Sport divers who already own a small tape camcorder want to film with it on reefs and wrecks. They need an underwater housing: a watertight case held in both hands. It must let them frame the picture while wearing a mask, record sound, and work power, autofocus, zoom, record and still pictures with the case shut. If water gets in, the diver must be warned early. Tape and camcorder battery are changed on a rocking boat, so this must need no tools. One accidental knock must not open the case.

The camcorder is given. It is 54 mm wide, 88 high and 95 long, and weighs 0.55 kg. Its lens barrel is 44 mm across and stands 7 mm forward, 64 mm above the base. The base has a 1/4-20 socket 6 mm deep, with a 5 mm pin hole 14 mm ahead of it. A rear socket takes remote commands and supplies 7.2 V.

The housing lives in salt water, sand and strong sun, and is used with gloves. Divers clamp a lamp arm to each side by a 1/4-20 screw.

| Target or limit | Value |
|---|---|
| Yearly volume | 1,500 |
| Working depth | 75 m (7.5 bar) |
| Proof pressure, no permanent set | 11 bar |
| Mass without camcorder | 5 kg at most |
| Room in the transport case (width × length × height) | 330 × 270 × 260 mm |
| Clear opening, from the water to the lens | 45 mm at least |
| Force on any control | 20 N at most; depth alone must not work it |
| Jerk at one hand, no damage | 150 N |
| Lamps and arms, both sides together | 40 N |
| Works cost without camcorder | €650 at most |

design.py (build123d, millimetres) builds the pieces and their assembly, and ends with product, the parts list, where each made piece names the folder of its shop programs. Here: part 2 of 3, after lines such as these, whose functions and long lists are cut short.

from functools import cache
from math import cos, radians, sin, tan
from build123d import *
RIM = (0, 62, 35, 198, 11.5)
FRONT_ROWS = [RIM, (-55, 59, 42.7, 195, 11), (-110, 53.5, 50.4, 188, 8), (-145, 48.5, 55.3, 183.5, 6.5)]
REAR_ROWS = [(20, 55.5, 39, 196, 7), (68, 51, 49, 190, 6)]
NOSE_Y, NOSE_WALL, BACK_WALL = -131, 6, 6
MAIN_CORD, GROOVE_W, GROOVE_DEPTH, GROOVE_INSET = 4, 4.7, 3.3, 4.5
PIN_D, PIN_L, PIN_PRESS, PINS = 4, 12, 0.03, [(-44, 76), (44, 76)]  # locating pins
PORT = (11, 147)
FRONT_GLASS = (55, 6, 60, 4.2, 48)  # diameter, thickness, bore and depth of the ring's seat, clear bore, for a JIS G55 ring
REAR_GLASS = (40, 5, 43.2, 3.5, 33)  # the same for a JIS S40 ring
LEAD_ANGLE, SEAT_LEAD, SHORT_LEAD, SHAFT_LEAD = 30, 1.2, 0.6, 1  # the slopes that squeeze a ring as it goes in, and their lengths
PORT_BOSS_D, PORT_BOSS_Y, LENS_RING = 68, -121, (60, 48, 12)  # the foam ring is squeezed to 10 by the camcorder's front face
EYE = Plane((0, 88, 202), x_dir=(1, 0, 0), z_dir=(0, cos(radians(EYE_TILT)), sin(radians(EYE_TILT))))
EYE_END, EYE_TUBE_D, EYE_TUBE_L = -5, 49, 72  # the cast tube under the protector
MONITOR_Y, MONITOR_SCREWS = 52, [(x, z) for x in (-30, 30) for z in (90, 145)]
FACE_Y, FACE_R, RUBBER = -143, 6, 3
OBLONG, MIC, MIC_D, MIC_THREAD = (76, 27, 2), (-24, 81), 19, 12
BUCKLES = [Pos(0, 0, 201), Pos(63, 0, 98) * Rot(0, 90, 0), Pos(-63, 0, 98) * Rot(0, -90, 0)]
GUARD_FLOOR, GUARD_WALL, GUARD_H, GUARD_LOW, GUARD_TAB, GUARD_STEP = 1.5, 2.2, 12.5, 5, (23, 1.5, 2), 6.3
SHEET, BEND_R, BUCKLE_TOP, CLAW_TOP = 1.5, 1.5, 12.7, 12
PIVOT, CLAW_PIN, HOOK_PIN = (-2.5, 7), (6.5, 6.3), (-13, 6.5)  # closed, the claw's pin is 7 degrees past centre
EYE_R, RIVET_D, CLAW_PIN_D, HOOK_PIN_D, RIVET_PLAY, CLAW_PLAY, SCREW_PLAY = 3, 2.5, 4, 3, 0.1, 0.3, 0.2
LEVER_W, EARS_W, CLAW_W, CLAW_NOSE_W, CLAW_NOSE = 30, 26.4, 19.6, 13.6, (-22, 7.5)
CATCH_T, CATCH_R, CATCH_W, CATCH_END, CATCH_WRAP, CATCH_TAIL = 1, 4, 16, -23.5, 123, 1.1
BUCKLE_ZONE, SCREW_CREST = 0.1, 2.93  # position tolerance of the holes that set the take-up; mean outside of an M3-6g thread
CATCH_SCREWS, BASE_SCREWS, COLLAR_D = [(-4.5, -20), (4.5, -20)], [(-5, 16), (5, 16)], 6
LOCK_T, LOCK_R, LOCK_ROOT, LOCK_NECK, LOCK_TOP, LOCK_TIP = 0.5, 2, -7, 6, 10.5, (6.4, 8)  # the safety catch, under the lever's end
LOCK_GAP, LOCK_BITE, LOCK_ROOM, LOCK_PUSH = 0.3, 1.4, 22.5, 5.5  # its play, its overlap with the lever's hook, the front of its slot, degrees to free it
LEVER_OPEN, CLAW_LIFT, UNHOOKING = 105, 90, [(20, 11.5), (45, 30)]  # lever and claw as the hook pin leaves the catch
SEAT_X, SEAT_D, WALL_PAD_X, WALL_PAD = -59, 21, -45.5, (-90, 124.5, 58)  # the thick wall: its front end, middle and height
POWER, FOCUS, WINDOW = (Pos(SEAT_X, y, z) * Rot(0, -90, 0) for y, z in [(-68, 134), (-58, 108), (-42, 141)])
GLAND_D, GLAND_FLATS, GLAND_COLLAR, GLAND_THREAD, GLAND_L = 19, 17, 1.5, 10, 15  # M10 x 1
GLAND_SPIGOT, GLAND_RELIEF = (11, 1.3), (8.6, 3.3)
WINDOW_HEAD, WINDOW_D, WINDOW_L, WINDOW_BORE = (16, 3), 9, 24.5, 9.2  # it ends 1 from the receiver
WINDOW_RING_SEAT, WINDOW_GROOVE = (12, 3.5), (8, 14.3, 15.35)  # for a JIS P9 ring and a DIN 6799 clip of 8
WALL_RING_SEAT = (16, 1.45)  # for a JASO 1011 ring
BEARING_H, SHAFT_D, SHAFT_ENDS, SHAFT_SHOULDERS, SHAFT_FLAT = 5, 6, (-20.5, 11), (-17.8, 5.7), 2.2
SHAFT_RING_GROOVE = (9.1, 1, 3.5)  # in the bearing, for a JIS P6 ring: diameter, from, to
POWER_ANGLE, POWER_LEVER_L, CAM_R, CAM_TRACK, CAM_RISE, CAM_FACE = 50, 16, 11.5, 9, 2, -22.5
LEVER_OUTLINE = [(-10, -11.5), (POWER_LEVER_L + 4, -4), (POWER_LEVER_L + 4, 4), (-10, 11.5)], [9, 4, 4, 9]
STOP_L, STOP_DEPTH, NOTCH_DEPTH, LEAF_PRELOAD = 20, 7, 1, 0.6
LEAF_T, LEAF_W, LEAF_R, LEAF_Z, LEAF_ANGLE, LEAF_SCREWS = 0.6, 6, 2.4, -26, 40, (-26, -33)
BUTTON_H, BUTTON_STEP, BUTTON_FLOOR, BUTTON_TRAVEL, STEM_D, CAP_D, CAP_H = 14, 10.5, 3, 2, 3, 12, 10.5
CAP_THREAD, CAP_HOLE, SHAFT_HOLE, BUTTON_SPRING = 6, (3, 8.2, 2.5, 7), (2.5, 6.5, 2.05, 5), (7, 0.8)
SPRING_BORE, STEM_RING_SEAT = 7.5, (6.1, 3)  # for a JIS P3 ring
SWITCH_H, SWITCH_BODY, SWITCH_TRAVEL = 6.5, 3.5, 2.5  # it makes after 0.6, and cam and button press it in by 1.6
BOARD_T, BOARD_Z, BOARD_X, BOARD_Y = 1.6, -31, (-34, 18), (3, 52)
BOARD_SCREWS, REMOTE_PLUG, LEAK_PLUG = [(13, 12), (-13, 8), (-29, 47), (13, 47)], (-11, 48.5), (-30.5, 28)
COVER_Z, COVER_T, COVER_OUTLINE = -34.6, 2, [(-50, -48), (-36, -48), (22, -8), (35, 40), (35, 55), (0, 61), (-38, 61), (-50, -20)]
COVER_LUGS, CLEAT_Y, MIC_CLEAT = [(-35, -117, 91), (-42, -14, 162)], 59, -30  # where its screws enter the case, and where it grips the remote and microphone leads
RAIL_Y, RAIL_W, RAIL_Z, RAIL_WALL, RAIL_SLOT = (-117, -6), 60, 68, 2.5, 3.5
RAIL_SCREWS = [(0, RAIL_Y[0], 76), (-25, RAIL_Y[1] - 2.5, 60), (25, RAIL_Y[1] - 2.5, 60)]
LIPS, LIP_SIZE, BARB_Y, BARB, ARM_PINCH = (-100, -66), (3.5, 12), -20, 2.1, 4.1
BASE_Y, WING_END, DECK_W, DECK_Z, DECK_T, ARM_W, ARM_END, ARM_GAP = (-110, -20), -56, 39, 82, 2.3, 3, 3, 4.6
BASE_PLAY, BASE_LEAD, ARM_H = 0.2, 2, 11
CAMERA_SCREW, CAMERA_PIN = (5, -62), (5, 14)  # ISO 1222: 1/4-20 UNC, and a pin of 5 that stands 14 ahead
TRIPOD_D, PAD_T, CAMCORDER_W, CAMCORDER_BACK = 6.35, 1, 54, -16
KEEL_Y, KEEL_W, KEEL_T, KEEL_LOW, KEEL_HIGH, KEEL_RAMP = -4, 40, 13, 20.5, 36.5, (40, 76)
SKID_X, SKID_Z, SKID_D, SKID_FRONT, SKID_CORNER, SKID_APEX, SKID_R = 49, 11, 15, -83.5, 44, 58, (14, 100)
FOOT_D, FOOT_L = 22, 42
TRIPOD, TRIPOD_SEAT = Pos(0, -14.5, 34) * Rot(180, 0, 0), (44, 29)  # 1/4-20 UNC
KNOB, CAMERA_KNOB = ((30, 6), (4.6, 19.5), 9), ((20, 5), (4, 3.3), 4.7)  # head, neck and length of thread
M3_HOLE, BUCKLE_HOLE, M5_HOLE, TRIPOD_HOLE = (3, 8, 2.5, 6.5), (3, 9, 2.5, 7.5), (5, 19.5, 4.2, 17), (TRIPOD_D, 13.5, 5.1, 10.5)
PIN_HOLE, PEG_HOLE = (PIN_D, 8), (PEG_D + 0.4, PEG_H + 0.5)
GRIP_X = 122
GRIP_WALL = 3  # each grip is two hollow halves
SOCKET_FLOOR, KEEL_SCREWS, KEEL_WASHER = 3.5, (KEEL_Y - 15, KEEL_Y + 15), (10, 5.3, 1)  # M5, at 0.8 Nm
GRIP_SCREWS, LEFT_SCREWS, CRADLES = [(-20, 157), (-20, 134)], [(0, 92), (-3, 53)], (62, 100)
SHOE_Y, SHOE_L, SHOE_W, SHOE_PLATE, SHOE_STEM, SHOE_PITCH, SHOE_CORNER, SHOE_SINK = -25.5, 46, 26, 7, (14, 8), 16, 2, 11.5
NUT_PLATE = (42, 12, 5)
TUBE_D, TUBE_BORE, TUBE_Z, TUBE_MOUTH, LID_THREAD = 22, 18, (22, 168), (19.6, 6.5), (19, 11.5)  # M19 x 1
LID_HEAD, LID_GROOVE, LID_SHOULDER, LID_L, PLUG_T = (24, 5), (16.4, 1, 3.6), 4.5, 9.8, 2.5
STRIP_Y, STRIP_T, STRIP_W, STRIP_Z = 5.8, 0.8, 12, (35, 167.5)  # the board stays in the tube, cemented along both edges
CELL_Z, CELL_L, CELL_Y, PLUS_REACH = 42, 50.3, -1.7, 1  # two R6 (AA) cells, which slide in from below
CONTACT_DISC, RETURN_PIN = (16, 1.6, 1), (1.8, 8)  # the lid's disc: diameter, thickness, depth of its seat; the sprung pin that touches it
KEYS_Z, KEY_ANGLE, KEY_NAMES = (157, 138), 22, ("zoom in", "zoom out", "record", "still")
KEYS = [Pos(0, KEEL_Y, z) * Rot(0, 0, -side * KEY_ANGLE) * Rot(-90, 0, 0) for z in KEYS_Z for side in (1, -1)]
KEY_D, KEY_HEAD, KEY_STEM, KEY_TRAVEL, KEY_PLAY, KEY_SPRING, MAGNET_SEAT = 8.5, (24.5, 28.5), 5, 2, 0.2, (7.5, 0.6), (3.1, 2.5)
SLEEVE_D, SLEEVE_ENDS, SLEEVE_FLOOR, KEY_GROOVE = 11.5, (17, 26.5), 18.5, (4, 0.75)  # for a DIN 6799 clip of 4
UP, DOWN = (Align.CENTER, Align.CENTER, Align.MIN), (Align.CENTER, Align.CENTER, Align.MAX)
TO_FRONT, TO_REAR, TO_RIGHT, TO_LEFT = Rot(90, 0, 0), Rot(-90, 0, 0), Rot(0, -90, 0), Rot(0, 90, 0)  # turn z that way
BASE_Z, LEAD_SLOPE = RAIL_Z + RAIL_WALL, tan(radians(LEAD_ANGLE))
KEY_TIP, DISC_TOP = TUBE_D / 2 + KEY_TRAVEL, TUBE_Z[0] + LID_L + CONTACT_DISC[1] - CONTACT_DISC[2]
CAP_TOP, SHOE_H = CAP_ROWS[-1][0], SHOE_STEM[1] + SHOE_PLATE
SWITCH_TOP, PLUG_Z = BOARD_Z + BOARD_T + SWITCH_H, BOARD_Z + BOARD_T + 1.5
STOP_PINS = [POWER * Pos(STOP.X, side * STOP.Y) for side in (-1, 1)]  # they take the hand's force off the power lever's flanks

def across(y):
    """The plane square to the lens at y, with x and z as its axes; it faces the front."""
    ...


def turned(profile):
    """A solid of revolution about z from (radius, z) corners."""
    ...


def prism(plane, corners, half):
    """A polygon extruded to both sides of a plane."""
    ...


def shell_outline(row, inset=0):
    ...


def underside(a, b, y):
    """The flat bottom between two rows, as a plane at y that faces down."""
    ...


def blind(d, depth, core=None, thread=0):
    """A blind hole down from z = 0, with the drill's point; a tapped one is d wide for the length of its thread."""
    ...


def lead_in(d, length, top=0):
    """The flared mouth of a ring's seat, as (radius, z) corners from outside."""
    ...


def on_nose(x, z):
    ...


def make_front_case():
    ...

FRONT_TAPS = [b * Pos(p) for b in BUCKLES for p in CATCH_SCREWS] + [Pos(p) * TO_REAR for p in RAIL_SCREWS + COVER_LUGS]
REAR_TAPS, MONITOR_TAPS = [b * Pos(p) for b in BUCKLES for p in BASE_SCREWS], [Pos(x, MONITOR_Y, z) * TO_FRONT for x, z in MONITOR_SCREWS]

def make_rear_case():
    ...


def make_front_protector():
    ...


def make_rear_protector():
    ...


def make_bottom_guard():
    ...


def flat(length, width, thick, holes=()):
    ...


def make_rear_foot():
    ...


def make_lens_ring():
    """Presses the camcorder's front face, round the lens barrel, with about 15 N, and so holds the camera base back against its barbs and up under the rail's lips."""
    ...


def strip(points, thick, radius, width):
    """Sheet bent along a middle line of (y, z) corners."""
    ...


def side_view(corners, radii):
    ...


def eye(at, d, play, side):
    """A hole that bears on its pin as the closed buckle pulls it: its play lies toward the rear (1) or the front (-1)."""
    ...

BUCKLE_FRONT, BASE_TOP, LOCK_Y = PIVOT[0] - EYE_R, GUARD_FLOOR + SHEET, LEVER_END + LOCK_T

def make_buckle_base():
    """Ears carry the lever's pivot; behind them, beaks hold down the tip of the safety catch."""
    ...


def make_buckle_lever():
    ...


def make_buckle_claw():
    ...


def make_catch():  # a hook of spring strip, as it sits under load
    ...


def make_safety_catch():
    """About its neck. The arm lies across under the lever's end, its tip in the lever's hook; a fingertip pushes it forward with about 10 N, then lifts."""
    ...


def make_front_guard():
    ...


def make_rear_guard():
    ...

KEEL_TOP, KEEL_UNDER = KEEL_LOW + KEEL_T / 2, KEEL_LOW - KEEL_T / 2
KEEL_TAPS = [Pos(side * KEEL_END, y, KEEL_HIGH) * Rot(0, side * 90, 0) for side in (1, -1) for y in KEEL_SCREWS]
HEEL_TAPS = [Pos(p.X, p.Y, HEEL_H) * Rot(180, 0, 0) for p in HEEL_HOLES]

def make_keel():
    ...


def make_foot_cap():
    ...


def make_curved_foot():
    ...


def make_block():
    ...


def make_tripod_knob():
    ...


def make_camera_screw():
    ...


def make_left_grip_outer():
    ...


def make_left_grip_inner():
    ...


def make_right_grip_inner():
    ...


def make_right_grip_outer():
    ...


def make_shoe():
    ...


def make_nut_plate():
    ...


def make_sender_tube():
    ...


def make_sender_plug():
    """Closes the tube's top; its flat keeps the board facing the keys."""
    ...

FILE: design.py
def make_battery_lid():
    (d, high), (groove, z0, z1), plug, thread = LID_HEAD, LID_GROOVE, TUBE_MOUTH[0] / 2 - 0.05, LID_THREAD[0] / 2
    seat, floor = CONTACT_DISC[0] / 2 - 0.05, LID_L - CONTACT_DISC[2]
    return turned([(0, -high), (d / 2 - 0.5, -high), (d / 2, 0.5 - high), (d / 2, 0), (plug, 0), (plug, z0), (groove / 2, z0), (groove / 2, z1), (plug, z1),
                   (plug, LID_SHOULDER), (thread, LID_SHOULDER + 0.3), (thread, LID_L - 0.6), (thread - 0.6, LID_L), (seat, LID_L), (seat, floor), (0, floor)])


def make_sender_board():
    with BuildPart() as part:
        with Locations((sum(STRIP_Z) / 2, 0)):
            Box(STRIP_Z[1] - STRIP_Z[0], STRIP_W, STRIP_T, align=UP)
    return part.part


def make_key():
    """Head and stem are both guided by the sleeve. A magnet is potted in the stem, under epoxy that keeps the sea off it."""
    (under, top), (seat, deep), (groove, wide), r, clip = KEY_HEAD, MAGNET_SEAT, KEY_GROOVE, KEY_STEM / 2, SLEEVE_ENDS[0]
    return turned([(0, top), (KEY_D / 2 - 0.8, top), (KEY_D / 2, top - 0.8), (KEY_D / 2, under), (r, under), (r, clip), (groove / 2, clip), (groove / 2, clip - wide), (r, clip - wide),
                   (r, KEY_TIP + 0.3), (r - 0.3, KEY_TIP), (seat / 2, KEY_TIP), (seat / 2, KEY_TIP + deep), (0, KEY_TIP + deep)])


def make_key_sleeve():
    """Its rim stands round the key, and takes a thumb that lands between two keys."""
    (inner, rim), guide, bore = SLEEVE_ENDS, (KEY_STEM + KEY_PLAY) / 2, (KEY_D + KEY_PLAY) / 2
    return turned([(guide, inner), (SLEEVE_D / 2, inner), (SLEEVE_D / 2, rim - 0.5), (SLEEVE_D / 2 - 0.5, rim), (bore, rim), (bore, SLEEVE_FLOOR), (guide, SLEEVE_FLOOR)])


def coil(outer, wire, length):
    return turned([(outer / 2 - wire, 0), (outer / 2, 0), (outer / 2, length), (outer / 2 - wire, length)])


def make_key_spring():  # 4 N at rest, 6.3 N pressed
    return coil(*KEY_SPRING, KEY_HEAD[0] - SLEEVE_FLOOR)


# ---- Controls

def gland(high, bore):
    """A flanged M10 x 1 plug with spanner flats. bore is its inside as (radius, z) corners, from the inner end outward."""
    (spigot, seat), (relief, start), r = GLAND_SPIGOT, GLAND_RELIEF, GLAND_THREAD / 2
    with BuildPart() as part:
        add(turned([(GLAND_D / 2 - 0.5, high), (GLAND_D / 2, high - 0.5), (GLAND_D / 2, 0), (spigot / 2, 0), (spigot / 2, -seat), (relief / 2, -seat), (relief / 2, -start),
                    (r, -start), (r, 0.6 - GLAND_L), (r - 0.6, -GLAND_L), *bore]))
        with Locations(*[(0, side * (GLAND_FLATS / 2 + 2), GLAND_COLLAR) for side in (-1, 1)]):
            Box(GLAND_D, 4, high, align=UP, mode=Mode.SUBTRACT)
    return part.part


def make_power_bearing():
    r, (groove, z0, z1) = SHAFT_D / 2, SHAFT_RING_GROOVE
    return gland(BEARING_H, [(r, -GLAND_L), (r, z0), (groove / 2, z0), (groove / 2, z1), (r, z1), (r, BEARING_H - 0.4), (r + 0.4, BEARING_H)])


def make_button_body():
    stem, ring, spring, cap, floor = STEM_D / 2 + 0.05, STEM_RING_SEAT[0] / 2, SPRING_BORE / 2, CAP_D / 2 + 0.25, BUTTON_FLOOR - STEM_RING_SEAT[1]
    return gland(BUTTON_H, [(stem, -GLAND_L), (stem, floor), (ring, floor), *lead_in(2 * ring, SHORT_LEAD, BUTTON_FLOOR)[::-1],
                            (spring, BUTTON_FLOOR), (spring, BUTTON_STEP), (cap, BUTTON_STEP), (cap, BUTTON_H)])


def make_sensor_window():
    """A light pipe. The sender's ray comes in 42 degrees off the axis and meets the polished shank, which stands in air, at 56: it is reflected on to the receiver."""
    (d, high), (groove, z0, z1), r = WINDOW_HEAD, WINDOW_GROOVE, WINDOW_D / 2
    return turned([(0, high), (d / 2 - 0.5, high), (d / 2, high - 0.5), (d / 2, 0), (r, 0), (r, -z0), (groove / 2, -z0), (groove / 2, -z1), (r, -z1),
                   (r, SHAFT_LEAD - WINDOW_L), (r - 0.5, -WINDOW_L), (0, -WINDOW_L)])


def make_power_shaft():
    """The cam's end goes in through the ring, so its tip, its flat and the groove's unloaded edge rise in slopes."""
    (inner, outer), (cam, lever), r = SHAFT_ENDS, SHAFT_SHOULDERS, SHAFT_D / 2 - 0.025
    with BuildPart() as part:
        add(turned([(0, inner), (2.5, inner), (r, inner + SHAFT_LEAD), (r, -GLAND_L - 0.75), (2.5, -GLAND_L - 0.75), (2.5, -GLAND_L),  # groove for a DIN 6799 clip of 5
                    (r - SHORT_LEAD * LEAD_SLOPE, -GLAND_L), (r, SHORT_LEAD - GLAND_L), (r, outer), (0, outer)]))
        add(prism(Plane.XZ, [(SHAFT_FLAT, inner), (SHAFT_D, inner), (SHAFT_D, cam + (SHAFT_D - SHAFT_FLAT) / LEAD_SLOPE), (SHAFT_FLAT, cam)], r), mode=Mode.SUBTRACT)
        with Locations((SHAFT_FLAT + 2, 0, lever)):
            Box(4, SHAFT_D, 8, align=UP, mode=Mode.SUBTRACT)
        with Locations(Pos(0, 0, outer), Pos(0, 0, inner) * Rot(180, 0, 0)):
            add(blind(*SHAFT_HOLE), mode=Mode.SUBTRACT)
    return part.part


def d_socket(z, depth):
    with BuildPart() as part:
        with BuildSketch(Plane.XY.offset(z)):
            Circle(SHAFT_D / 2 + 0.03)
            with Locations((SHAFT_FLAT + 2.03, 0)):
                Rectangle(4, SHAFT_D, mode=Mode.SUBTRACT)
        extrude(amount=depth)
    return part.part


def make_power_lever():
    low, ceiling = SHAFT_SHOULDERS[1], SHAFT_ENDS[1]
    outline = side_view(*LEVER_OUTLINE)
    with BuildPart() as part:
        extrude(Pos(0, 0, low) * outline, ceiling + 2 - low, dir=(0, 0, 1), taper=1)
        fillet(part.edges().group_by(Axis.Z)[-1], 1)
        with BuildSketch(Plane.XY.offset(low)):
            add(outline)
            offset(amount=-1.7)
            Circle(5.5, mode=Mode.SUBTRACT)
        extrude(amount=ceiling - low, dir=(0, 0, 1), taper=1, mode=Mode.SUBTRACT)
        add(Rot(0, 0, POWER_ANGLE / 2) * d_socket(low, ceiling - low), mode=Mode.SUBTRACT)
        Hole(1.35)
    return part.part

def make_power_cam():
    """Drawn switched off: the switch stands at 90 degrees and the leaf spring at 270."""
    floor, rim = SHAFT_ENDS[0], SHAFT_SHOULDERS[0]
    with BuildPart() as part:
        with Locations(Rot(0, 0, 90 - POWER_ANGLE) * Pos(CAM_TRACK + 0.5, 0, CAM_FACE)):
            add(prism(Plane.YZ, [(-2.5, 0), (-2.3, -CAM_RISE), (0.8, -CAM_RISE), (5, 0)], 2.5))
        with Locations((0, 0, CAM_FACE)):
            Cylinder(CAM_R, floor - CAM_FACE, align=UP)
        Cylinder(CAM_R, 50, mode=Mode.INTERSECT)
        with BuildSketch(Plane.XY.offset(floor)):
            Circle(4.8)
        extrude(amount=rim - floor, taper=1)
        add(d_socket(floor, rim - floor), mode=Mode.SUBTRACT)
        Hole(1.35)
        with Locations(*[Rot(0, 0, a) * Pos(CAM_TRACK, 0, CAM_FACE + NOTCH_DEPTH - LEAF_R - LEAF_T) * TO_LEFT for a in (270, 270 - POWER_ANGLE)]):
            Cylinder(LEAF_R + LEAF_T, LEAF_W + 1, mode=Mode.SUBTRACT)
    return part.part


LEAF_APEX = CAM_FACE + NOTCH_DEPTH + LEAF_PRELOAD - LEAF_R - LEAF_T + (LEAF_R + LEAF_T / 2) / cos(radians(LEAF_ANGLE))
LEAF_LINE = [Vector(LEAF_SCREWS[1] - 4, LEAF_Z + LEAF_T / 2), Vector((LEAF_Z + LEAF_T / 2 - LEAF_APEX) / tan(radians(LEAF_ANGLE)), LEAF_Z + LEAF_T / 2),
             Vector(0, LEAF_APEX), Vector(3.5, LEAF_APEX - 3.5 * tan(radians(LEAF_ANGLE)))]


def make_leaf_spring():
    with BuildPart() as part:
        add(strip(LEAF_LINE, LEAF_T, LEAF_R, LEAF_W))
        with Locations(*[(0, y) for y in LEAF_SCREWS]):
            Hole(1.2)
    return part.part


def make_button_stem():
    r, tip, top = STEM_D / 2, SWITCH_TOP + 0.4, BUTTON_STEP + BUTTON_TRAVEL + CAP_THREAD
    return turned([(0, tip), (r - 0.3, tip), (r, tip + 0.3), (r, -GLAND_L - 0.65), (1.15, -GLAND_L - 0.65), (1.15, -GLAND_L), (r, -GLAND_L),  # groove for a DIN 6799 clip of 2.3
                   (r, top - 0.3), (r - 0.3, top), (0, top)])


def make_button_cap():
    with BuildPart() as part:
        Cylinder(CAP_D / 2, CAP_H, align=UP)
        chamfer(part.edges().sort_by(Axis.Z)[-1], 1)
        add(blind(*CAP_HOLE).mirror(Plane.XY), mode=Mode.SUBTRACT)
    return part.part


def make_button_spring():
    return coil(*BUTTON_SPRING, BUTTON_STEP + BUTTON_TRAVEL - BUTTON_FLOOR - 0.5)


def make_main_board():
    with BuildPart() as part:
        with BuildSketch():
            with Locations((sum(BOARD_X) / 2, sum(BOARD_Y) / 2)):
                Rectangle(BOARD_X[1] - BOARD_X[0], BOARD_Y[1] - BOARD_Y[0])
            with Locations(*BOARD_SCREWS):
                Circle(1.2, mode=Mode.SUBTRACT)
        extrude(amount=BOARD_T)
    return part.part


def lug(width, height, slot_at):
    """An upright of 3 on y = 0 to 3, drafted toward its tip, with an open slot for an M3 screw or a lead."""
    lean = tan(radians(0.55))
    root, tip = (slot_at - 5) * lean, (height - slot_at + 5) * lean
    with BuildPart() as part:
        add(prism(Plane.YZ, [(-root, 0), (3 + root, 0), (3 - tip, height), (tip, height)], width))
        with BuildSketch(Plane.XZ):
            Polygon((-width / 2, 0), (width / 2, 0), (width / 2 - 0.3, height), (1.8, height), (1.65, slot_at), (-1.65, slot_at), (-1.8, height), (0.3 - width / 2, height), align=None)
            with Locations((0, slot_at)):
                Circle(1.65, mode=Mode.SUBTRACT)
        extrude(amount=5, both=True, mode=Mode.INTERSECT)
    return part.part


def make_board_cover():
    lugs = [(POWER.inverse() * Pos(p)).position for p in COVER_LUGS]
    bosses = [((x, y), BOARD_Z) for x, y in BOARD_SCREWS] + [((x, -CAM_TRACK), LEAF_Z) for x in LEAF_SCREWS]
    with BuildPart() as part:
        with BuildSketch(Plane.XY.offset(COVER_Z - COVER_T)) as plan:
            add(side_view(COVER_OUTLINE, [0, 0, 5, 5, 0, 5, 3, 5]))
        extrude(amount=COVER_T + 3.5, dir=(0, 0, 1), taper=0.6)
        with BuildSketch(Plane.XY.offset(COVER_Z)):
            add(plan.sketch_local)
            offset(amount=-1.8)
        extrude(amount=5, dir=(0, 0, 1), taper=-1, mode=Mode.SUBTRACT)
        for at, top in bosses:
            with Locations((*at, COVER_Z)):
                Cone(2.6, 2.4, top - COVER_Z, align=UP)
            with Locations((*at, top)):
                Cone(0.8, 0.9, top - COVER_Z + COVER_T, align=DOWN, mode=Mode.SUBTRACT)
        for p in [*lugs, *[Vector(x, CLEAT_Y, PLUG_Z) for x in (REMOTE_PLUG[0], MIC_CLEAT)]]:
            with Locations((p.X, p.Y, COVER_Z - COVER_T)):
                add(lug(11, p.Z - COVER_Z + COVER_T + 3.5, p.Z - COVER_Z + COVER_T))
    return part.part


# ---- Camera mount

def rail_windows():
    """The openings under the rail's lips."""
    with BuildPart() as part:
        with BuildSketch(Plane.XY.offset(BASE_Z + RAIL_SLOT)):
            with Locations(*[(side * (RAIL_W / 2 - RAIL_WALL - LIP_SIZE[0] / 2 - 0.1), y) for side in (-1, 1) for y in LIPS]):
                Rectangle(LIP_SIZE[0] + 0.4, LIP_SIZE[1] + 0.4)
        extrude(amount=-RAIL_SLOT - RAIL_WALL, taper=-1)
    return part.part


def make_rail():
    (front, rear), inside = RAIL_Y, RAIL_W / 2 - RAIL_WALL
    with BuildPart() as part:
        with BuildSketch(Plane.XY.offset(RAIL_Z)):
            with Locations((0, (front + 1 + rear) / 2)):
                Rectangle(RAIL_W, rear - front - 1)
        extrude(amount=2 * RAIL_WALL + RAIL_SLOT, taper=1)
        with BuildSketch(Plane.XY.offset(BASE_Z)):
            with Locations((0, BASE_Y[0] + 60)):
                Rectangle(2 * inside, 120)
            with Locations((0, front)):
                Rectangle(2 * inside, 9)
                Rectangle(2 * inside - 4 * BASE_LEAD - 2, 20)
            with Locations((0, BARB_Y + BASE_PLAY - 4)):  # notches for the base's barbs
                Rectangle(RAIL_W + 2, 8)
        extrude(amount=10, taper=-1, mode=Mode.SUBTRACT)
        with Locations(*[(side * (inside - LIP_SIZE[0] / 2 + 0.5), y, BASE_Z + RAIL_SLOT) for side in (-1, 1) for y in LIPS]):
            Box(LIP_SIZE[0] + 1, LIP_SIZE[1], RAIL_WALL, align=UP)
        add(rail_windows(), mode=Mode.SUBTRACT)
        x, y, z = RAIL_SCREWS[0]
        with Locations((x, y, RAIL_Z)):
            add(lug(16, z - RAIL_Z + 4, z - RAIL_Z))
        for x, y, z in RAIL_SCREWS[1:]:
            with Locations(Pos(x, y, RAIL_Z) * Rot(0, 180, 0)):
                add(lug(11, RAIL_Z - z + 3.5, RAIL_Z - z))
    return part.part


def deck_room():
    with BuildPart() as part:
        with BuildSketch(Plane.XY.offset(BASE_Z)):
            with Locations((0, sum(BASE_Y) / 2)):
                RectangleRounded(DECK_W - 2 * DECK_T, BASE_Y[1] - BASE_Y[0] - 2 * DECK_T, 2)
        extrude(amount=DECK_Z - DECK_T - BASE_Z, taper=1)
    return part.part


def make_camera_base():
    edge, wing, (x, y) = RAIL_W / 2 - RAIL_WALL - BASE_PLAY, BASE_Z + RAIL_SLOT - BASE_PLAY, CAMERA_SCREW
    arm = [(edge, ARM_END), (edge - ARM_W, ARM_END), (edge - ARM_W, WING_END + 1.5), (edge - ARM_W - 1.5, WING_END), (0, WING_END)]
    with BuildPart() as part:
        with BuildSketch(Plane.XY.offset(BASE_Z)):
            Polygon((0, BASE_Y[0]), (edge - BASE_LEAD, BASE_Y[0]), (edge, BASE_Y[0] + 2 * BASE_LEAD), (edge, BARB_Y - 6), (edge + BARB, BARB_Y - 1), (edge + BARB, BARB_Y), (edge, BARB_Y),
                    *arm, align=None)
            mirror(about=Plane.YZ)
            with Locations((0, ARM_END)):  # this tongue stops the arms when they are pinched
                Rectangle(2 * (edge - ARM_W - ARM_GAP), ARM_END - BASE_Y[1] + 2, align=(Align.CENTER, Align.MAX))
        extrude(amount=wing - BASE_Z, taper=0.6)
        add(prism(Plane.YZ, [(BASE_Y[0], wing), (BASE_Y[0], wing - 0.8), (BASE_Y[0] + BASE_LEAD, wing)], RAIL_W), mode=Mode.SUBTRACT)  # lead-in under the lips
        with BuildSketch(Plane.XY.offset(BASE_Z)):  # the arms stand on edge, rooted in the deck; about 3.3 N on their ends frees the barbs
            Polygon((0, WING_END - ARM_W), (edge, WING_END - ARM_W), *arm, align=None)
            mirror(about=Plane.YZ)
        extrude(amount=ARM_H, taper=0.6)
        with BuildSketch(Plane.XY.offset(BASE_Z)):
            with Locations((0, sum(BASE_Y) / 2)):
                RectangleRounded(DECK_W, BASE_Y[1] - BASE_Y[0], 4)
        extrude(amount=DECK_Z - BASE_Z, taper=1)
        add(deck_room(), mode=Mode.SUBTRACT)
        with Locations((x, y - CAMERA_PIN[1], DECK_Z)):
            Cone(CAMERA_PIN[0] / 2, CAMERA_PIN[0] / 2 - 0.1, PAD_T + 3.5, align=UP)
        with Locations((x, y - CAMERA_PIN[1], DECK_Z - DECK_T)):
            Cone(1.1, 1, 5, align=UP, mode=Mode.SUBTRACT)
        with Locations((x, y)):
            Hole(3.3)
    return part.part


def make_camera_pad():
    return flat(70, 26, PAD_T, [(0, 11), (-CAMERA_PIN[1], 6)])


# ---- Bought parts

def screw(d, length, head_d, head_h, socket=False):
    with BuildPart() as part:
        Cylinder(head_d / 2, head_h, align=UP)
        fillet(part.edges().sort_by(Axis.Z)[-1], head_h * (0.1 if socket else 0.5))
        Cylinder(d / 2, length, align=DOWN)
        with BuildSketch(Plane.XY.offset(head_h)):
            RegularPolygon(0.375 * d, 6, major_radius=False) if socket else [Rectangle(d, d / 5, rotation=a) for a in (0, 90)]
        extrude(amount=-head_h / 2, mode=Mode.SUBTRACT)
    return part.part


def countersunk_m5(length):
    with BuildPart() as part:
        add(turned([(0, 0), (5.6, 0), (2.5, -3.1), (2.5, -length), (0, -length)]))
        with BuildSketch():
            RegularPolygon(1.5, 6, major_radius=False)
        extrude(amount=-2.2, mode=Mode.SUBTRACT)
    return part.part


def rivet(d, grip):
    head = [(0, 0.6 * d), (d / 2, 0.44 * d), (0.875 * d, 0), (d / 2, 0)]
    return turned(head + [(r, -grip - z) for r, z in head[::-1]])


def dowel(length):
    r = PIN_D / 2
    return turned([(0, 0), (r - 0.4, 0), (r, 0.4), (r, length - 0.4), (r - 0.4, length), (0, length)])


def e_clip(groove, outside, thick):
    with BuildPart() as part:
        with BuildSketch():
            Circle(outside / 2)
            Circle(groove / 2, mode=Mode.SUBTRACT)
            with Locations((outside / 2, 0)):
                Rectangle(outside, 0.82 * groove, mode=Mode.SUBTRACT)
        extrude(amount=thick)
    return part.part


def o_ring(bore, cord):
    return Solid.make_torus((bore + cord) / 2, cord / 2)


def disc(d, thick):
    return Solid.make_cylinder(d / 2, thick)


def main_ring():
    path = shell_outline((MAIN_CORD / 2 - GROOVE_DEPTH, *RIM[1:]), GROOVE_INSET + (GROOVE_W - MAIN_CORD) / 2 + 0.05).outer_wire()  # stretched over the groove's inner wall
    with BuildPart() as part:
        with BuildSketch(Plane(path @ 0, z_dir=path % 0)):
            Circle(MAIN_CORD / 2)
        sweep(path=path)
    return part.part


def microphone():
    face, r = NOSE_Y - FACE_Y - OBLONG[2] + 0.5, MIC_D / 2
    return turned([(0, face - 1), (4, face - 1), (4.2, face), (6.5, face), (6.7, face - 1), (r - 1.3, face - 1), (r - 1, face), (r, face), (r, 0),
                   (GLAND_SPIGOT[0] / 2, 0), (GLAND_SPIGOT[0] / 2, -GLAND_SPIGOT[1]), (GLAND_THREAD / 2, -GLAND_SPIGOT[1]), (GLAND_THREAD / 2, -MIC_THREAD), (0, -MIC_THREAD)])


def monitor():
    with BuildPart() as part:
        with BuildSketch(across(MONITOR_Y)):
            with Locations((0, 117.5)):
                RectangleRounded(70, 67, 4)
            with Locations(*MONITOR_SCREWS):
                Circle(1.7, mode=Mode.SUBTRACT)
        extrude(amount=2.5)
        with Locations((0, MONITOR_Y - 12, 122), (0, MONITOR_Y - 22, 128)):
            Box(44, 24, 90)
        with BuildSketch(EYE.offset(-70)):
            Circle(12)
        extrude(amount=45)
    return part.part


def camcorder():
    (x, z), low = PORT, DECK_Z + PAD_T
    with BuildPart() as part:
        with BuildSketch(across(CAMCORDER_BACK)):
            with Locations((x, (low + z + 24) / 2)):
                RectangleRounded(CAMCORDER_W, z + 24 - low, 14)
        extrude(amount=95)
        with Locations(Pos(x, -111, z) * TO_FRONT):
            Cylinder(22, 7, align=UP)
        with Locations((*CAMERA_SCREW, low)):
            Cylinder(TRIPOD_D / 2, 6, align=UP, mode=Mode.SUBTRACT)
            with Locations((0, -CAMERA_PIN[1])):
                Cylinder(CAMERA_PIN[0] / 2 + 0.1, 5, align=UP, mode=Mode.SUBTRACT)
    return part.part


def switch_body():
    with BuildPart() as part:
        Box(6, 6, SWITCH_BODY, align=UP)
        with Locations((0, 0, SWITCH_BODY)):
            Hole(1.55, SWITCH_TRAVEL + 0.5)
    return part.part


def cell():
    return turned([(0, 0), (7.15, 0), (7.15, 49.1), (2.55, 49.1), (2.55, CELL_L), (0, CELL_L)])


def plus_contact():
    """Stands on the sender board, with its button reaching to the cell at z = 0."""
    with BuildPart() as part:
        with Locations((0, (STRIP_Y - CELL_Y - 4) / 2, PLUS_REACH)):
            Box(8, STRIP_Y - CELL_Y + 4, 0.5, align=UP)
        Cone(2, 3.5, PLUS_REACH, align=UP)
    return part.part


def minus_contact():
    """A conical spring on a plated disc, whose face is z = 0."""
    d, thick, _ = CONTACT_DISC
    return turned([(0, -thick), (d / 2, -thick), (d / 2, 0), (4, 0), (2, CELL_Z - DISC_TOP), (0, CELL_Z - DISC_TOP)])


def ring(outer, bore, thick):
    return coil(outer, (outer - bore) / 2, thick)


if __name__ == "__main__":
    def copies(piece, places):
        return [place * piece for place in places]

    left, right = Pos(GRIP_X, 0, 0), Pos(-GRIP_X, 0, 0)
    sender, keys = right * Pos(0, KEEL_Y, 0), [right * key for key in KEYS]
    locks = [b * Pos(LOCK_ROOT, 0, 0) for b in BUCKLES]
    shoes = [grip * Pos(0, SHOE_Y, CAP_TOP) for grip in (left, right)]
    switches = [control * Pos(0, y, BOARD_Z + BOARD_T) for control, y in ((POWER, CAM_TRACK), (FOCUS, 0))]
    port, eye, camera = on_nose(*PORT), Location(EYE.offset(EYE_END)), Pos(*CAMERA_SCREW, DECK_Z)
    keel_seats = [p * Pos(0, 0, 3 * SOCKET_FLOOR) for p in KEEL_TAPS]
    flip, stem_z, cap_z = Rot(180, 0, 0), SWITCH_BODY - 0.5, BUTTON_STEP + BUTTON_TRAVEL
    assembly = Compound(children=[
        make_front_case(),  # Front case-1
        make_front_protector(),  # Front protector-1
        port * Pos(0, 0, -FRONT_GLASS[1]) * disc(*FRONT_GLASS[:2]),  # Front glass-1
        port * Pos(0, 0, -FRONT_GLASS[3] / 2) * o_ring(54.4, 3.1),  # Front glass ring-1
        Pos(PORT[0], PORT_BOSS_Y, PORT[1]) * TO_REAR * make_lens_ring(),  # Lens ring-1
        on_nose(*MIC) * microphone(),  # Microphone-1
        underside(*FRONT_ROWS[:2], 0) * make_bottom_guard(),  # Bottom guard-1
        main_ring(),  # Main ring-1
        *copies(o_ring(11, 1.9), [p * Pos(0, 0, -WALL_RING_SEAT[1] / 2) for p in (POWER, FOCUS, on_nose(*MIC))]),  # Wall ring
        POWER * make_power_bearing(),  # Power bearing-1
        POWER * make_power_shaft(),  # Power shaft-1
        POWER * Pos(0, 0, sum(SHAFT_RING_GROOVE[1:]) / 2) * o_ring(5.8, 1.9),  # Shaft ring-1
        FOCUS * Pos(0, 0, BUTTON_FLOOR - STEM_RING_SEAT[1] / 2) * o_ring(2.8, 1.9),  # Stem ring-1
        *copies(dowel(STOP_L), [p * Pos(0, 0, -STOP_DEPTH) for p in STOP_PINS]),  # Stop pin
        POWER * Pos(0, 0, BEARING_H) * coil(10, 1.8, SHAFT_SHOULDERS[1] - BEARING_H),  # Wave washer-1
        POWER * Rot(0, 0, -POWER_ANGLE / 2) * make_power_lever(),  # Power lever-1
        POWER * Pos(0, 0, -GLAND_L - 0.7) * Rot(0, 0, -90) * e_clip(5, 11, 0.7),  # Shaft clip-1
        POWER * make_power_cam(),  # Power cam-1
        *copies(screw(2.5, 6, 5, 2.1), [POWER * Pos(0, 0, SHAFT_ENDS[1] + 2), POWER * Pos(0, 0, CAM_FACE) * flip]),  # Shaft screw
        FOCUS * make_button_body(),  # Button body-1
        FOCUS * make_button_stem(),  # Button stem-1
        FOCUS * Pos(0, 0, cap_z) * make_button_cap(),  # Button cap-1
        FOCUS * Pos(0, 0, BUTTON_FLOOR) * coil(7, 1.9, 0.5),  # Button washer-1
        FOCUS * Pos(0, 0, BUTTON_FLOOR + 0.5) * make_button_spring(),  # Button spring-1
        FOCUS * Pos(0, 0, -GLAND_L - 0.6) * Rot(0, 0, -90) * e_clip(2.3, 6, 0.6),  # Button clip-1
        WINDOW * make_sensor_window(),  # Sensor window-1
        WINDOW * Pos(0, 0, -WINDOW_RING_SEAT[1] / 2) * o_ring(8.8, 1.9),  # Window ring-1
        WINDOW * Pos(0, 0, -WINDOW_GROOVE[2]) * Rot(0, 0, -90) * e_clip(8, 16, 1),  # Window clip-1
        POWER * make_board_cover(),  # Board cover-1
        POWER * Pos(0, 0, BOARD_Z) * make_main_board(),  # Main board-1
        *copies(switch_body(), switches),  # Switch
        *copies(disc(3, SWITCH_H - stem_z), [p * Pos(0, 0, stem_z) for p in switches]),  # Switch stem
        POWER * Pos(0, -CAM_TRACK) * Rot(0, 0, -90) * make_leaf_spring(),  # Leaf spring-1
        *copies(screw(2.2, 6.5, 4.2, 1.8), [POWER * Pos(*p, BOARD_Z + BOARD_T) for p in BOARD_SCREWS] + [POWER * Pos(x, -CAM_TRACK, LEAF_Z + LEAF_T) for x in LEAF_SCREWS]),  # Board screw
        make_rail(),  # Rail-1
        make_camera_base(),  # Camera base-1
        camera * Rot(0, 0, 90) * make_camera_pad(),  # Camera pad-1
        camera * Pos(0, 0, -DECK_T) * make_camera_screw(),  # Camera screw-1
        camera * e_clip(4, 9, 0.7),  # Camera clip-1
        camcorder(),  # Camcorder-1
        make_rear_case(),  # Rear case-1
        make_rear_protector(),  # Rear protector-1

        eye * Pos(0, 0, -REAR_GLASS[1]) * disc(*REAR_GLASS[:2]),  # Rear glass-1
        eye * Pos(0, 0, -REAR_GLASS[3] / 2) * o_ring(39.5, 2),  # Rear glass ring-1
        underside(*REAR_ROWS, 32) * make_rear_foot(),  # Rear foot-1
        *copies(dowel(PIN_L), [Pos(x, PIN_HOLE[1] - 1, z) * TO_FRONT for x, z in PINS]),  # Locating pin
        monitor(),  # Monitor-1
        *copies(make_front_guard(), BUCKLES),  # Front guard
        *copies(make_rear_guard(), BUCKLES),  # Rear guard
        *copies(coil(COLLAR_D, COLLAR_D / 2 - 1.6, GUARD_FLOOR), FRONT_TAPS[:6] + REAR_TAPS),  # Collar
        *copies(make_catch(), BUCKLES),  # Catch
        *copies(make_buckle_base(), BUCKLES),  # Buckle base
        *copies(make_safety_catch(), locks),  # Safety catch
        *copies(make_buckle_lever(), BUCKLES),  # Buckle lever
        *copies(make_buckle_claw(), BUCKLES),  # Buckle claw
        *copies(rivet(RIVET_D, (LEVER_W - EARS_W) / 2 + SHEET), [b * Pos(side * LEVER_W / 2, *PIVOT) * Rot(0, side * 90, 0) for b in BUCKLES for side in (1, -1)]),  # Pivot rivet
        *copies(rivet(CLAW_PIN_D, LEVER_W), [b * Pos(LEVER_W / 2, *CLAW_PIN) * TO_LEFT for b in BUCKLES]),  # Claw pin
        *copies(rivet(HOOK_PIN_D, CLAW_W), [b * Pos(CLAW_W / 2, *HOOK_PIN) * TO_LEFT for b in BUCKLES]),  # Hook pin
        *copies(m3 := screw(3, 8, 5.6, 2.4), [p * Pos(0, 0, GUARD_FLOOR + CATCH_T) for p in FRONT_TAPS[:6]]),  # Catch screw
        *copies(screw(3, 10, 5.6, 2.4), [p * Pos(0, 0, BASE_TOP + LOCK_T) for p in REAR_TAPS]),  # Buckle screw
        *copies(m3, [p * Pos(0, 0, 3) for p in FRONT_TAPS[6:]]),  # Lug screw
        *copies(m3, [p * Pos(0, 0, 2.5) for p in MONITOR_TAPS]),  # Monitor screw
        make_keel(),  # Keel-1
        *copies(make_foot_cap(), [Pos(x, SKID_FRONT - 3.5 + FOOT_L, SKID_Z) * TO_FRONT for x in (SKID_X, -SKID_X)]),  # Foot cap
        make_curved_foot(),  # Curved foot-1
        *copies(m3, [p * Pos(0, 0, 3) for p in HEEL_TAPS]),  # Foot screw
        Pos(0, TRIPOD.position.Y, KEEL_TOP) * make_block(),  # Block-1
        Pos(0, TRIPOD.position.Y, KEEL_UNDER) * make_tripod_knob(),  # Tripod knob-1
        TRIPOD * Pos(0, 0, 1.5) * o_ring(4.5, 2),  # Knob ring-1
        left * make_left_grip_inner(),  # Left grip inner-1
        left * make_left_grip_outer(),  # Left grip outer-1
        right * make_right_grip_inner(),  # Right grip inner-1
        right * make_right_grip_outer(),  # Right grip outer-1
        *copies(ring(*KEEL_WASHER), keel_seats),  # Keel washer
        *copies(screw(5, 25, 8.5, 5, True), [p * Pos(0, 0, KEEL_WASHER[2]) for p in keel_seats]),  # Keel screw
        *copies(screw(2.9, 9.5, 5.5, 2.4), [grip * Pos(-GRIP_WALL, *p) * TO_RIGHT for grip, at in ((left, GRIP_SCREWS + LEFT_SCREWS), (right, GRIP_SCREWS)) for p in at]),  # Grip screw
        *copies(make_nut_plate(), [p * Pos(0, 0, -GRIP_WALL - NUT_PLATE[2] - 0.05) * Rot(0, 0, 90) for p in shoes]),  # Nut plate
        *copies(make_shoe(), shoes),  # Shoe
        *copies(countersunk_m5(25), [p * Pos(0, y, SHOE_H + 5.6 - SHOE_SINK / 2) for p in shoes for y in (-SHOE_PITCH, SHOE_PITCH)]),  # Shoe screw
        sender * Pos(0, 0, TUBE_Z[0]) * make_sender_tube(),  # Sender tube-1
        sender * Pos(0, 0, TUBE_Z[1]) * make_sender_plug(),  # Sender plug-1
        sender * Location(Plane((0, STRIP_Y, 0), x_dir=(0, 0, 1), z_dir=(0, 1, 0))) * make_sender_board(),  # Sender board-1
        sender * Pos(0, 0, DISC_TOP) * minus_contact(),  # Minus contact-1
        sender * Pos(0, STRIP_Y + STRIP_T + RETURN_PIN[0] / 2, DISC_TOP) * Box(RETURN_PIN[0], *RETURN_PIN, align=UP),  # Return contact-1
        sender * Pos(0, CELL_Y, CELL_Z + 2 * CELL_L) * plus_contact(),  # Plus contact-1
        *copies(cell(), [sender * Pos(0, CELL_Y, CELL_Z + k * CELL_L) for k in (0, 1)]),  # Cell
        sender * Pos(0, 0, TUBE_Z[0]) * make_battery_lid(),  # Battery lid-1
        sender * Pos(0, 0, TUBE_Z[0] + sum(LID_GROOVE[1:]) / 2) * o_ring(16, 2),  # Lid ring-1
        *copies(make_key(), keys),  # Key
        *copies(make_key_sleeve(), keys),  # Key sleeve
        *copies(e_clip(4, 9, 0.7), [p * Pos(0, 0, SLEEVE_ENDS[0] - 0.7) for p in keys]),  # Key clip
        *copies(disc(3, 2), [p * Pos(0, 0, KEY_TIP + MAGNET_SEAT[1] - 2) for p in keys]),  # Magnet
        *copies(make_key_spring(), [p * Pos(0, 0, SLEEVE_FLOOR) for p in keys]),  # Key spring
    ])

    def made(material, finish, *names, **more):
        return {name: {"folder": name.lower().replace(" ", "_"), "material": material, "finish": finish, **more} for name in names}

    def bought(what, *names, **more):
        return {name: {"bought": what, **more} for name in names}

    def named(name, *numbers):
        return [f"{name}-{n}" for n in numbers]

    def at(place, *point):
        return list((place * Pos(*point)).position)

    def way(place, *direction):
        return list((place * Pos(*direction)).position - place.position)

    def put(names, toward, travel=40):
        return {"put": [n if n[0] == "@" or n[-1].isdigit() else n + "-1" for n in ([names] if isinstance(names, str) else names)], "from": toward, "travel": travel}

    def first(name):
        return {"put": [name if name[-1].isdigit() else name + "-1"]}

    def thread(male, d, pitch, start, end, place=Pos()):
        return {"male": male, "d": d, "pitch": pitch, "from": at(place, 0, 0, start), "to": at(place, 0, 0, end)}

    def lead(*through, d=2.5):
        return {"d": d, "finish": "black rubber", "through": [list(point) for point in through]}

    def placed(holes, **more):
        return [{"at": point, "d": d, "position": BUCKLE_ZONE, **more} for point, d in holes]

    def eyes(width, holes):
        return placed([([side * (width - SHEET) / 2, *centre], d) for centre, d in holes for side in (-1, 1)], size="H9")

    def buckles(lever, claw):
        return {f"{joint} {n}": angle for joint, angle in (("lever", lever), ("claw", claw)) for n in (1, 2, 3)}

    LEFT, RIGHT, REAR, FRONT, ABOVE, BELOW, EYEWARD = [1, 0, 0], [-1, 0, 0], [0, 1, 0], [0, -1, 0], [0, 0, 1], [0, 0, -1], list(EYE.z_dir)
    THREE, FOUR = list(enumerate(BUCKLES, 1)), list(enumerate(keys, 1))
    STEEL, NITRILE = "stainless steel 316", {"material": "rubber NBR", "finish": "black rubber"}
    gland_thread = [thread(True, GLAND_THREAD, 1, -GLAND_RELIEF[1], -GLAND_L)]
    unbuckled, unlocked = buckles(LEVER_OPEN, LEVER_OPEN), {f"lock {n}": LOCK_PUSH for n, _ in THREE}
    arm_x, arm_half = RAIL_W / 2 - RAIL_WALL - BASE_PLAY - ARM_W / 2, ARM_W + BARB / 2
    product = {
        "name": "Underwater camcorder housing",
        "yearly": 1500,
        "pieces": {
            # The three castings come from the foundry heat treated to T6; that is no step of its own
            **made("aluminium A356", "#d9a91a paint", "Front case", threads=[thread(False, GLAND_THREAD, 1, -WALL_RING_SEAT[1], SEAT_X - WALL_PAD_X, p) for p in (POWER, FOCUS)] + [thread(False, TRIPOD_D, 1.27, 0, -TRIPOD_HOLE[3], TRIPOD)]),
            **made("aluminium A356", "#d9a91a paint", "Rear case"),
            **made("aluminium A356", "dark grey paint", "Keel"),
            **made("rubber EPDM", "#3c3f44 plastic", "Front protector", "Rear protector", "Bottom guard", "Rear foot", "Foot cap", "Curved foot", "Camera pad"),
            **made("foam", "#3c3f44 plastic", "Lens ring"),
            **made("ASA", "#55595f plastic", "Front guard", "Rear guard", "Power lever", "Left grip inner", "Left grip outer", "Right grip inner", "Right grip outer"),
            **made("ABS", "black plastic", "Board cover", "Rail", "Camera base", "Key sleeve"),
            **made("acetal (POM)", "black plastic", "Power cam"),
            **made("PVC", "black plastic", "Key"),
            **made("acetal (POM)", "black plastic", "Button cap", threads=[thread(False, STEM_D, 0.5, 0, CAP_HOLE[3])]),
            **made("acetal (POM)", "black plastic", "Battery lid", threads=[thread(True, LID_THREAD[0], 1, LID_SHOULDER + 1, LID_L)]),
            **made("PBT-GF30", "black plastic", "Block"),
            **made("PC", "clear", "Sender plug", "Sensor window"),
            **made("PC", "clear", "Sender tube", threads=[thread(False, LID_THREAD[0], 1, TUBE_MOUTH[1], LID_THREAD[1])]),
            **made(STEEL, "stainless steel", "Buckle base", "Buckle lever", "Buckle claw", "Power shaft", "Nut plate"),
            **made(STEEL, "stainless steel", "Power bearing", "Button body", threads=gland_thread),
            **made(STEEL, "stainless steel", "Button stem", threads=[thread(True, STEM_D, 0.5, cap_z, cap_z + CAP_THREAD)]),
            **made(STEEL, "stainless steel", "Tripod knob", threads=[thread(True, TRIPOD_D, 1.27, KNOB[1][1], KNOB[1][1] + KNOB[2])]),
            **made(STEEL, "stainless steel", "Camera screw", threads=[thread(True, TRIPOD_D, 1.27, CAMERA_KNOB[1][1], CAMERA_KNOB[1][1] + CAMERA_KNOB[2])]),
            **made("stainless spring steel 301", "stainless steel", "Leaf spring", "Safety catch", flexible=True),
            **made("stainless spring steel 301", "stainless steel", "Catch"),
            **made("stainless steel 304", "stainless steel", "Button spring", "Key spring"),
            **made("aluminium 6061-T6", "aluminium", "Shoe"),
            **made("FR4", "green", "Main board", "Sender board"),
            **bought("toughened optical glass disc 55 x 6", "Front glass", material="glass", finish="clear"),
            **bought("toughened optical glass disc 40 x 5", "Rear glass", material="glass", finish="clear"),
            **bought("O-ring 138 x 4, NBR 50 Shore A", "Main ring", **NITRILE),
            **bought("ORING 54.4x3.1", "Front glass ring", **NITRILE), **bought("ORING 39.5x2", "Rear glass ring", **NITRILE),
            **bought("ORING 11x1.9", "Wall ring", **NITRILE), **bought("ORING 5.8x1.9", "Shaft ring", **NITRILE), **bought("ORING 2.8x1.9", "Stem ring", **NITRILE),
            **bought("ORING 8.8x1.9", "Window ring", **NITRILE), **bought("ORING 4.5x2", "Knob ring", **NITRILE), **bought("ORING 16x2", "Lid ring", **NITRILE),
            **bought("underwater condenser microphone, M10 x 1, with lead", "Microphone", material=STEEL, finish="stainless steel", grams=20, threads=[thread(True, GLAND_THREAD, 1, -GLAND_SPIGOT[1], -MIC_THREAD)]),
            **bought("colour viewfinder monitor 7.2 V 1 W with its protected battery pack and lead", "Monitor", material="ABS", finish="black plastic", grams=250),
            **bought("tape camcorder with its 7.2 V battery, which also feeds its remote socket", "Camcorder", material="ABS", finish="dark grey paint", grams=550, prop=True),
            **bought("plunger detector switch 6 x 6 for boards, makes after 0.6 of its 2.5 mm, 0.4 N, 5 V 10 mA", "Switch", "Switch stem", material="PA6", finish="black plastic"),
            **bought("AA battery spring on a plated contact disc of 16, as for torches, free height 13, 5 N at 9.6", "Minus contact", material="spring steel", finish="nickel", grams=1.5),
            **bought("surface-mount right-angle spring-loaded contact pin, free length 9, 0.7 N at 8", "Return contact", material="brass C360", finish="gold", grams=0.2),
            **bought("AA battery button contact for boards", "Plus contact", material="spring steel", finish="nickel", grams=0.4),
            **bought("wave spring washer 6.4 x 10 x 0.3, free height 1.2, 40 N at 0.7", "Wave washer", material="stainless spring steel 301", finish="stainless steel", grams=0.1),
            **bought("CELL AA", "Cell"), **bought("MAGNET 3x2", "Magnet"),
            **{name: {"bought": size, "material": STEEL, "finish": "stainless steel"} for size, *names in [
                ("ISO7045 M3x10", "Buckle screw"), ("ISO7045 M3x8", "Catch screw", "Lug screw", "Monitor screw", "Foot screw"), ("ISO7045 M2.5x6", "Shaft screw"),
                ("ISO4762 M5x25", "Keel screw"), ("ISO7089 M5", "Keel washer"), ("ISO10642 M5x25", "Shoe screw"),
                ("TAPPING 2.2x6.5", "Board screw"), ("TAPPING 2.9x9.5", "Grip screw"), ("RIVET 2.5x3.3", "Pivot rivet"), ("RIVET 4x30", "Claw pin"), ("RIVET 3x19.6", "Hook pin"),
                ("ISO2338 4x12", "Locating pin"), ("ISO2338 4x20", "Stop pin"), ("spacer ring 3.2 x 6 x 1.5", "Collar"), ("ISO7089 M3", "Button washer"),
                ("DIN6799 8", "Window clip"), ("DIN6799 5", "Shaft clip"), ("DIN6799 4", "Camera clip", "Key clip"), ("DIN6799 2.3", "Button clip")] for name in names},
        },
        "bodies": {
            "frame": ["Front case-1"],
            "rear": [*[f"{n}-1" for n in ("Rear case", "Rear protector", "Rear glass", "Rear glass ring", "Rear foot", "Monitor")], *named("Locating pin", 1, 2),
                     *named("Monitor screw", 1, 2, 3, 4), *named("Rear guard", 1, 2, 3), *named("Buckle base", 1, 2, 3), *named("Safety catch", 1, 2, 3),
                     *named("Collar", *range(7, 13)), *named("Buckle screw", *range(1, 7)), *named("Pivot rivet", *range(1, 7))],
            **{f"lever {n}": [f"Buckle lever-{n}", f"Claw pin-{n}"] for n, _ in THREE},
            **{f"claw {n}": [f"Buckle claw-{n}", f"Hook pin-{n}"] for n, _ in THREE},
            "power": ["Power shaft-1", "Power lever-1", "Power cam-1", "Shaft clip-1", *named("Shaft screw", 1, 2)],
            "button": ["Button stem-1", "Button cap-1", "Button clip-1"],
            **{f"switch {n}": named("Switch stem", n) for n in (1, 2)},
            **{f"key {n}": [f"Key-{n}", f"Magnet-{n}", f"Key clip-{n}"] for n, _ in FOUR},
            "lid": ["Battery lid-1", "Lid ring-1", "Minus contact-1"],
            "camera": ["Camera base-1", "Camera pad-1", "Camera screw-1", "Camera clip-1", "Camcorder-1"],
        },
        "joins": [  # screws and steel glands go into the aluminium with an insulating thread sealant that is safe on plastics; it isn't listed
            *[[f"{n}-1", "Front case-1", "glue"] for n in ("Front protector", "Bottom guard", "Lens ring")],
            *[[f"{n}-1", "Rear case-1", "glue"] for n in ("Rear protector", "Rear foot")],
            *[[f"Locating pin-{n}", "Rear case-1", "press"] for n in (1, 2)], *[[f"Stop pin-{n}", "Front case-1", "press"] for n in (1, 2)],
            *[[f"Foot cap-{n}", "Keel-1", "press"] for n in (1, 2)],
            *[[f"Switch-{n}", "Main board-1", "solder"] for n in (1, 2)], *[[f"{n} contact-1", "Sender board-1", "solder"] for n in ("Plus", "Return")],
            *[[f"Magnet-{n}", f"Key-{n}", "glue"] for n, _ in FOUR], *[[f"Key sleeve-{n}", f"Right grip {'inner' if n % 2 else 'outer'}-1", "glue"] for n, _ in FOUR],
            ["Minus contact-1", "Battery lid-1", "press"], *[["Sender board-1", f"Sender {n}-1", "glue"] for n in ("plug", "tube")],
            ["Main ring-1", "Front case-1", "press"],  # it is stretched 1% round the groove's inner wall, and lifts out for greasing
            ["Camera pad-1", "Camera base-1", "glue"], ["Sender plug-1", "Sender tube-1", "glue"], ["Sender tube-1", "Right grip inner-1", "glue"],
        ],

        "joints": [
            # The pins guide the rear case for 5; from there the hand carries it
            {"name": "rear", "type": "slide", "on": "frame", "moves": "rear", "at": [0, 0, PINS[0][1]], "axis": REAR, "range": [0, 170], "comes_out": True, "after": unbuckled},
            *[joint for n, b in THREE for joint in (
                {"name": f"lever {n}", "type": "hinge", "on": "rear", "moves": f"lever {n}", "at": at(b, 0, *PIVOT), "axis": way(b, 1, 0, 0), "range": [0, LEVER_OPEN], "after": {f"lock {n}": LOCK_PUSH, f"claw {n}": CLAW_LIFT},
                 "holds_by": [f"Safety catch-{n}", f"Buckle lever-{n}"]},
                {"name": f"claw {n}", "type": "hinge", "on": f"lever {n}", "moves": f"claw {n}", "at": at(b, 0, *CLAW_PIN), "axis": way(b, -1, 0, 0), "slack": True})],
            {"name": "power", "type": "hinge", "on": "frame", "moves": "power", "at": at(POWER, 0, 0, 0), "axis": RIGHT, "range": [0, POWER_ANGLE], "holds_by": ["Leaf spring-1", "Power cam-1"]},
            {"name": "autofocus", "type": "slide", "on": "frame", "moves": "button", "at": at(FOCUS, 0, 0, 0), "axis": LEFT, "range": [0, BUTTON_TRAVEL]},
            *[{"name": f"switch {n}", "type": "slide", "on": "frame", "moves": f"switch {n}", "at": at(p, 0, 0, SWITCH_BODY), "axis": LEFT, "range": [0, SWITCH_TRAVEL]} for n, p in enumerate(switches, 1)],
            *[{"name": KEY_NAMES[n - 1], "type": "slide", "on": "frame", "moves": f"key {n}", "at": at(p, 0, 0, KEY_HEAD[0]), "axis": way(p, 0, 0, -1), "range": [0, KEY_TRAVEL]} for n, p in FOUR],
            {"name": "lid", "type": "screw", "on": "frame", "moves": "lid", "at": at(sender, 0, 0, TUBE_Z[0]), "axis": BELOW, "pitch": 1, "range": [0, 360 * (LID_L - TUBE_MOUTH[1])], "comes_out": True,
             "holds_by": ["Lid ring-1", "Sender tube-1"]},
            {"name": "camera", "type": "slide", "on": "frame", "moves": "camera", "at": [0, CAMERA_SCREW[1], BASE_Z], "axis": REAR, "range": [0, 110], "comes_out": True,
             "after": {**unbuckled, "rear": 170, "left arm": ARM_PINCH, "right arm": ARM_PINCH}},
        ],
        "limbs": [{"name": f"{name} arm", "of": "Camera base-1", "box": [[side * arm_x - arm_half, WING_END + 2, BASE_Z - 1], [side * arm_x + arm_half, ARM_END + 1, DECK_Z + 1]],
                   "at": [side * arm_x, WING_END + 2, BASE_Z + 1.5], "axis": [0, 0, side], "range": [0, ARM_PINCH]} for name, side in (("left", 1), ("right", -1))]
        + [{"name": f"lock {n}", "of": f"Safety catch-{n}", "box": [[LOCK_NECK / 2, LOCK_Y - 1, LOCK_TIP[0] - 0.05], [LEVER_W, LOCK_Y + 1, LOCK_TOP + 1]],
            "at": at(lock, 0, LOCK_Y, LOCK_TIP[1]), "axis": way(lock, 0, 0, -1), "range": [0, LOCK_PUSH]} for n, lock in enumerate(locks, 1)],
        "followers": [{"joint": "switch 1", "between": ["Switch stem-1", "Power cam-1"], "toward": -1}, {"joint": "switch 2", "between": ["Switch stem-2", "Button stem-1"], "toward": -1}],
        "bends": [["Leaf spring-1", "Power cam-1"]],
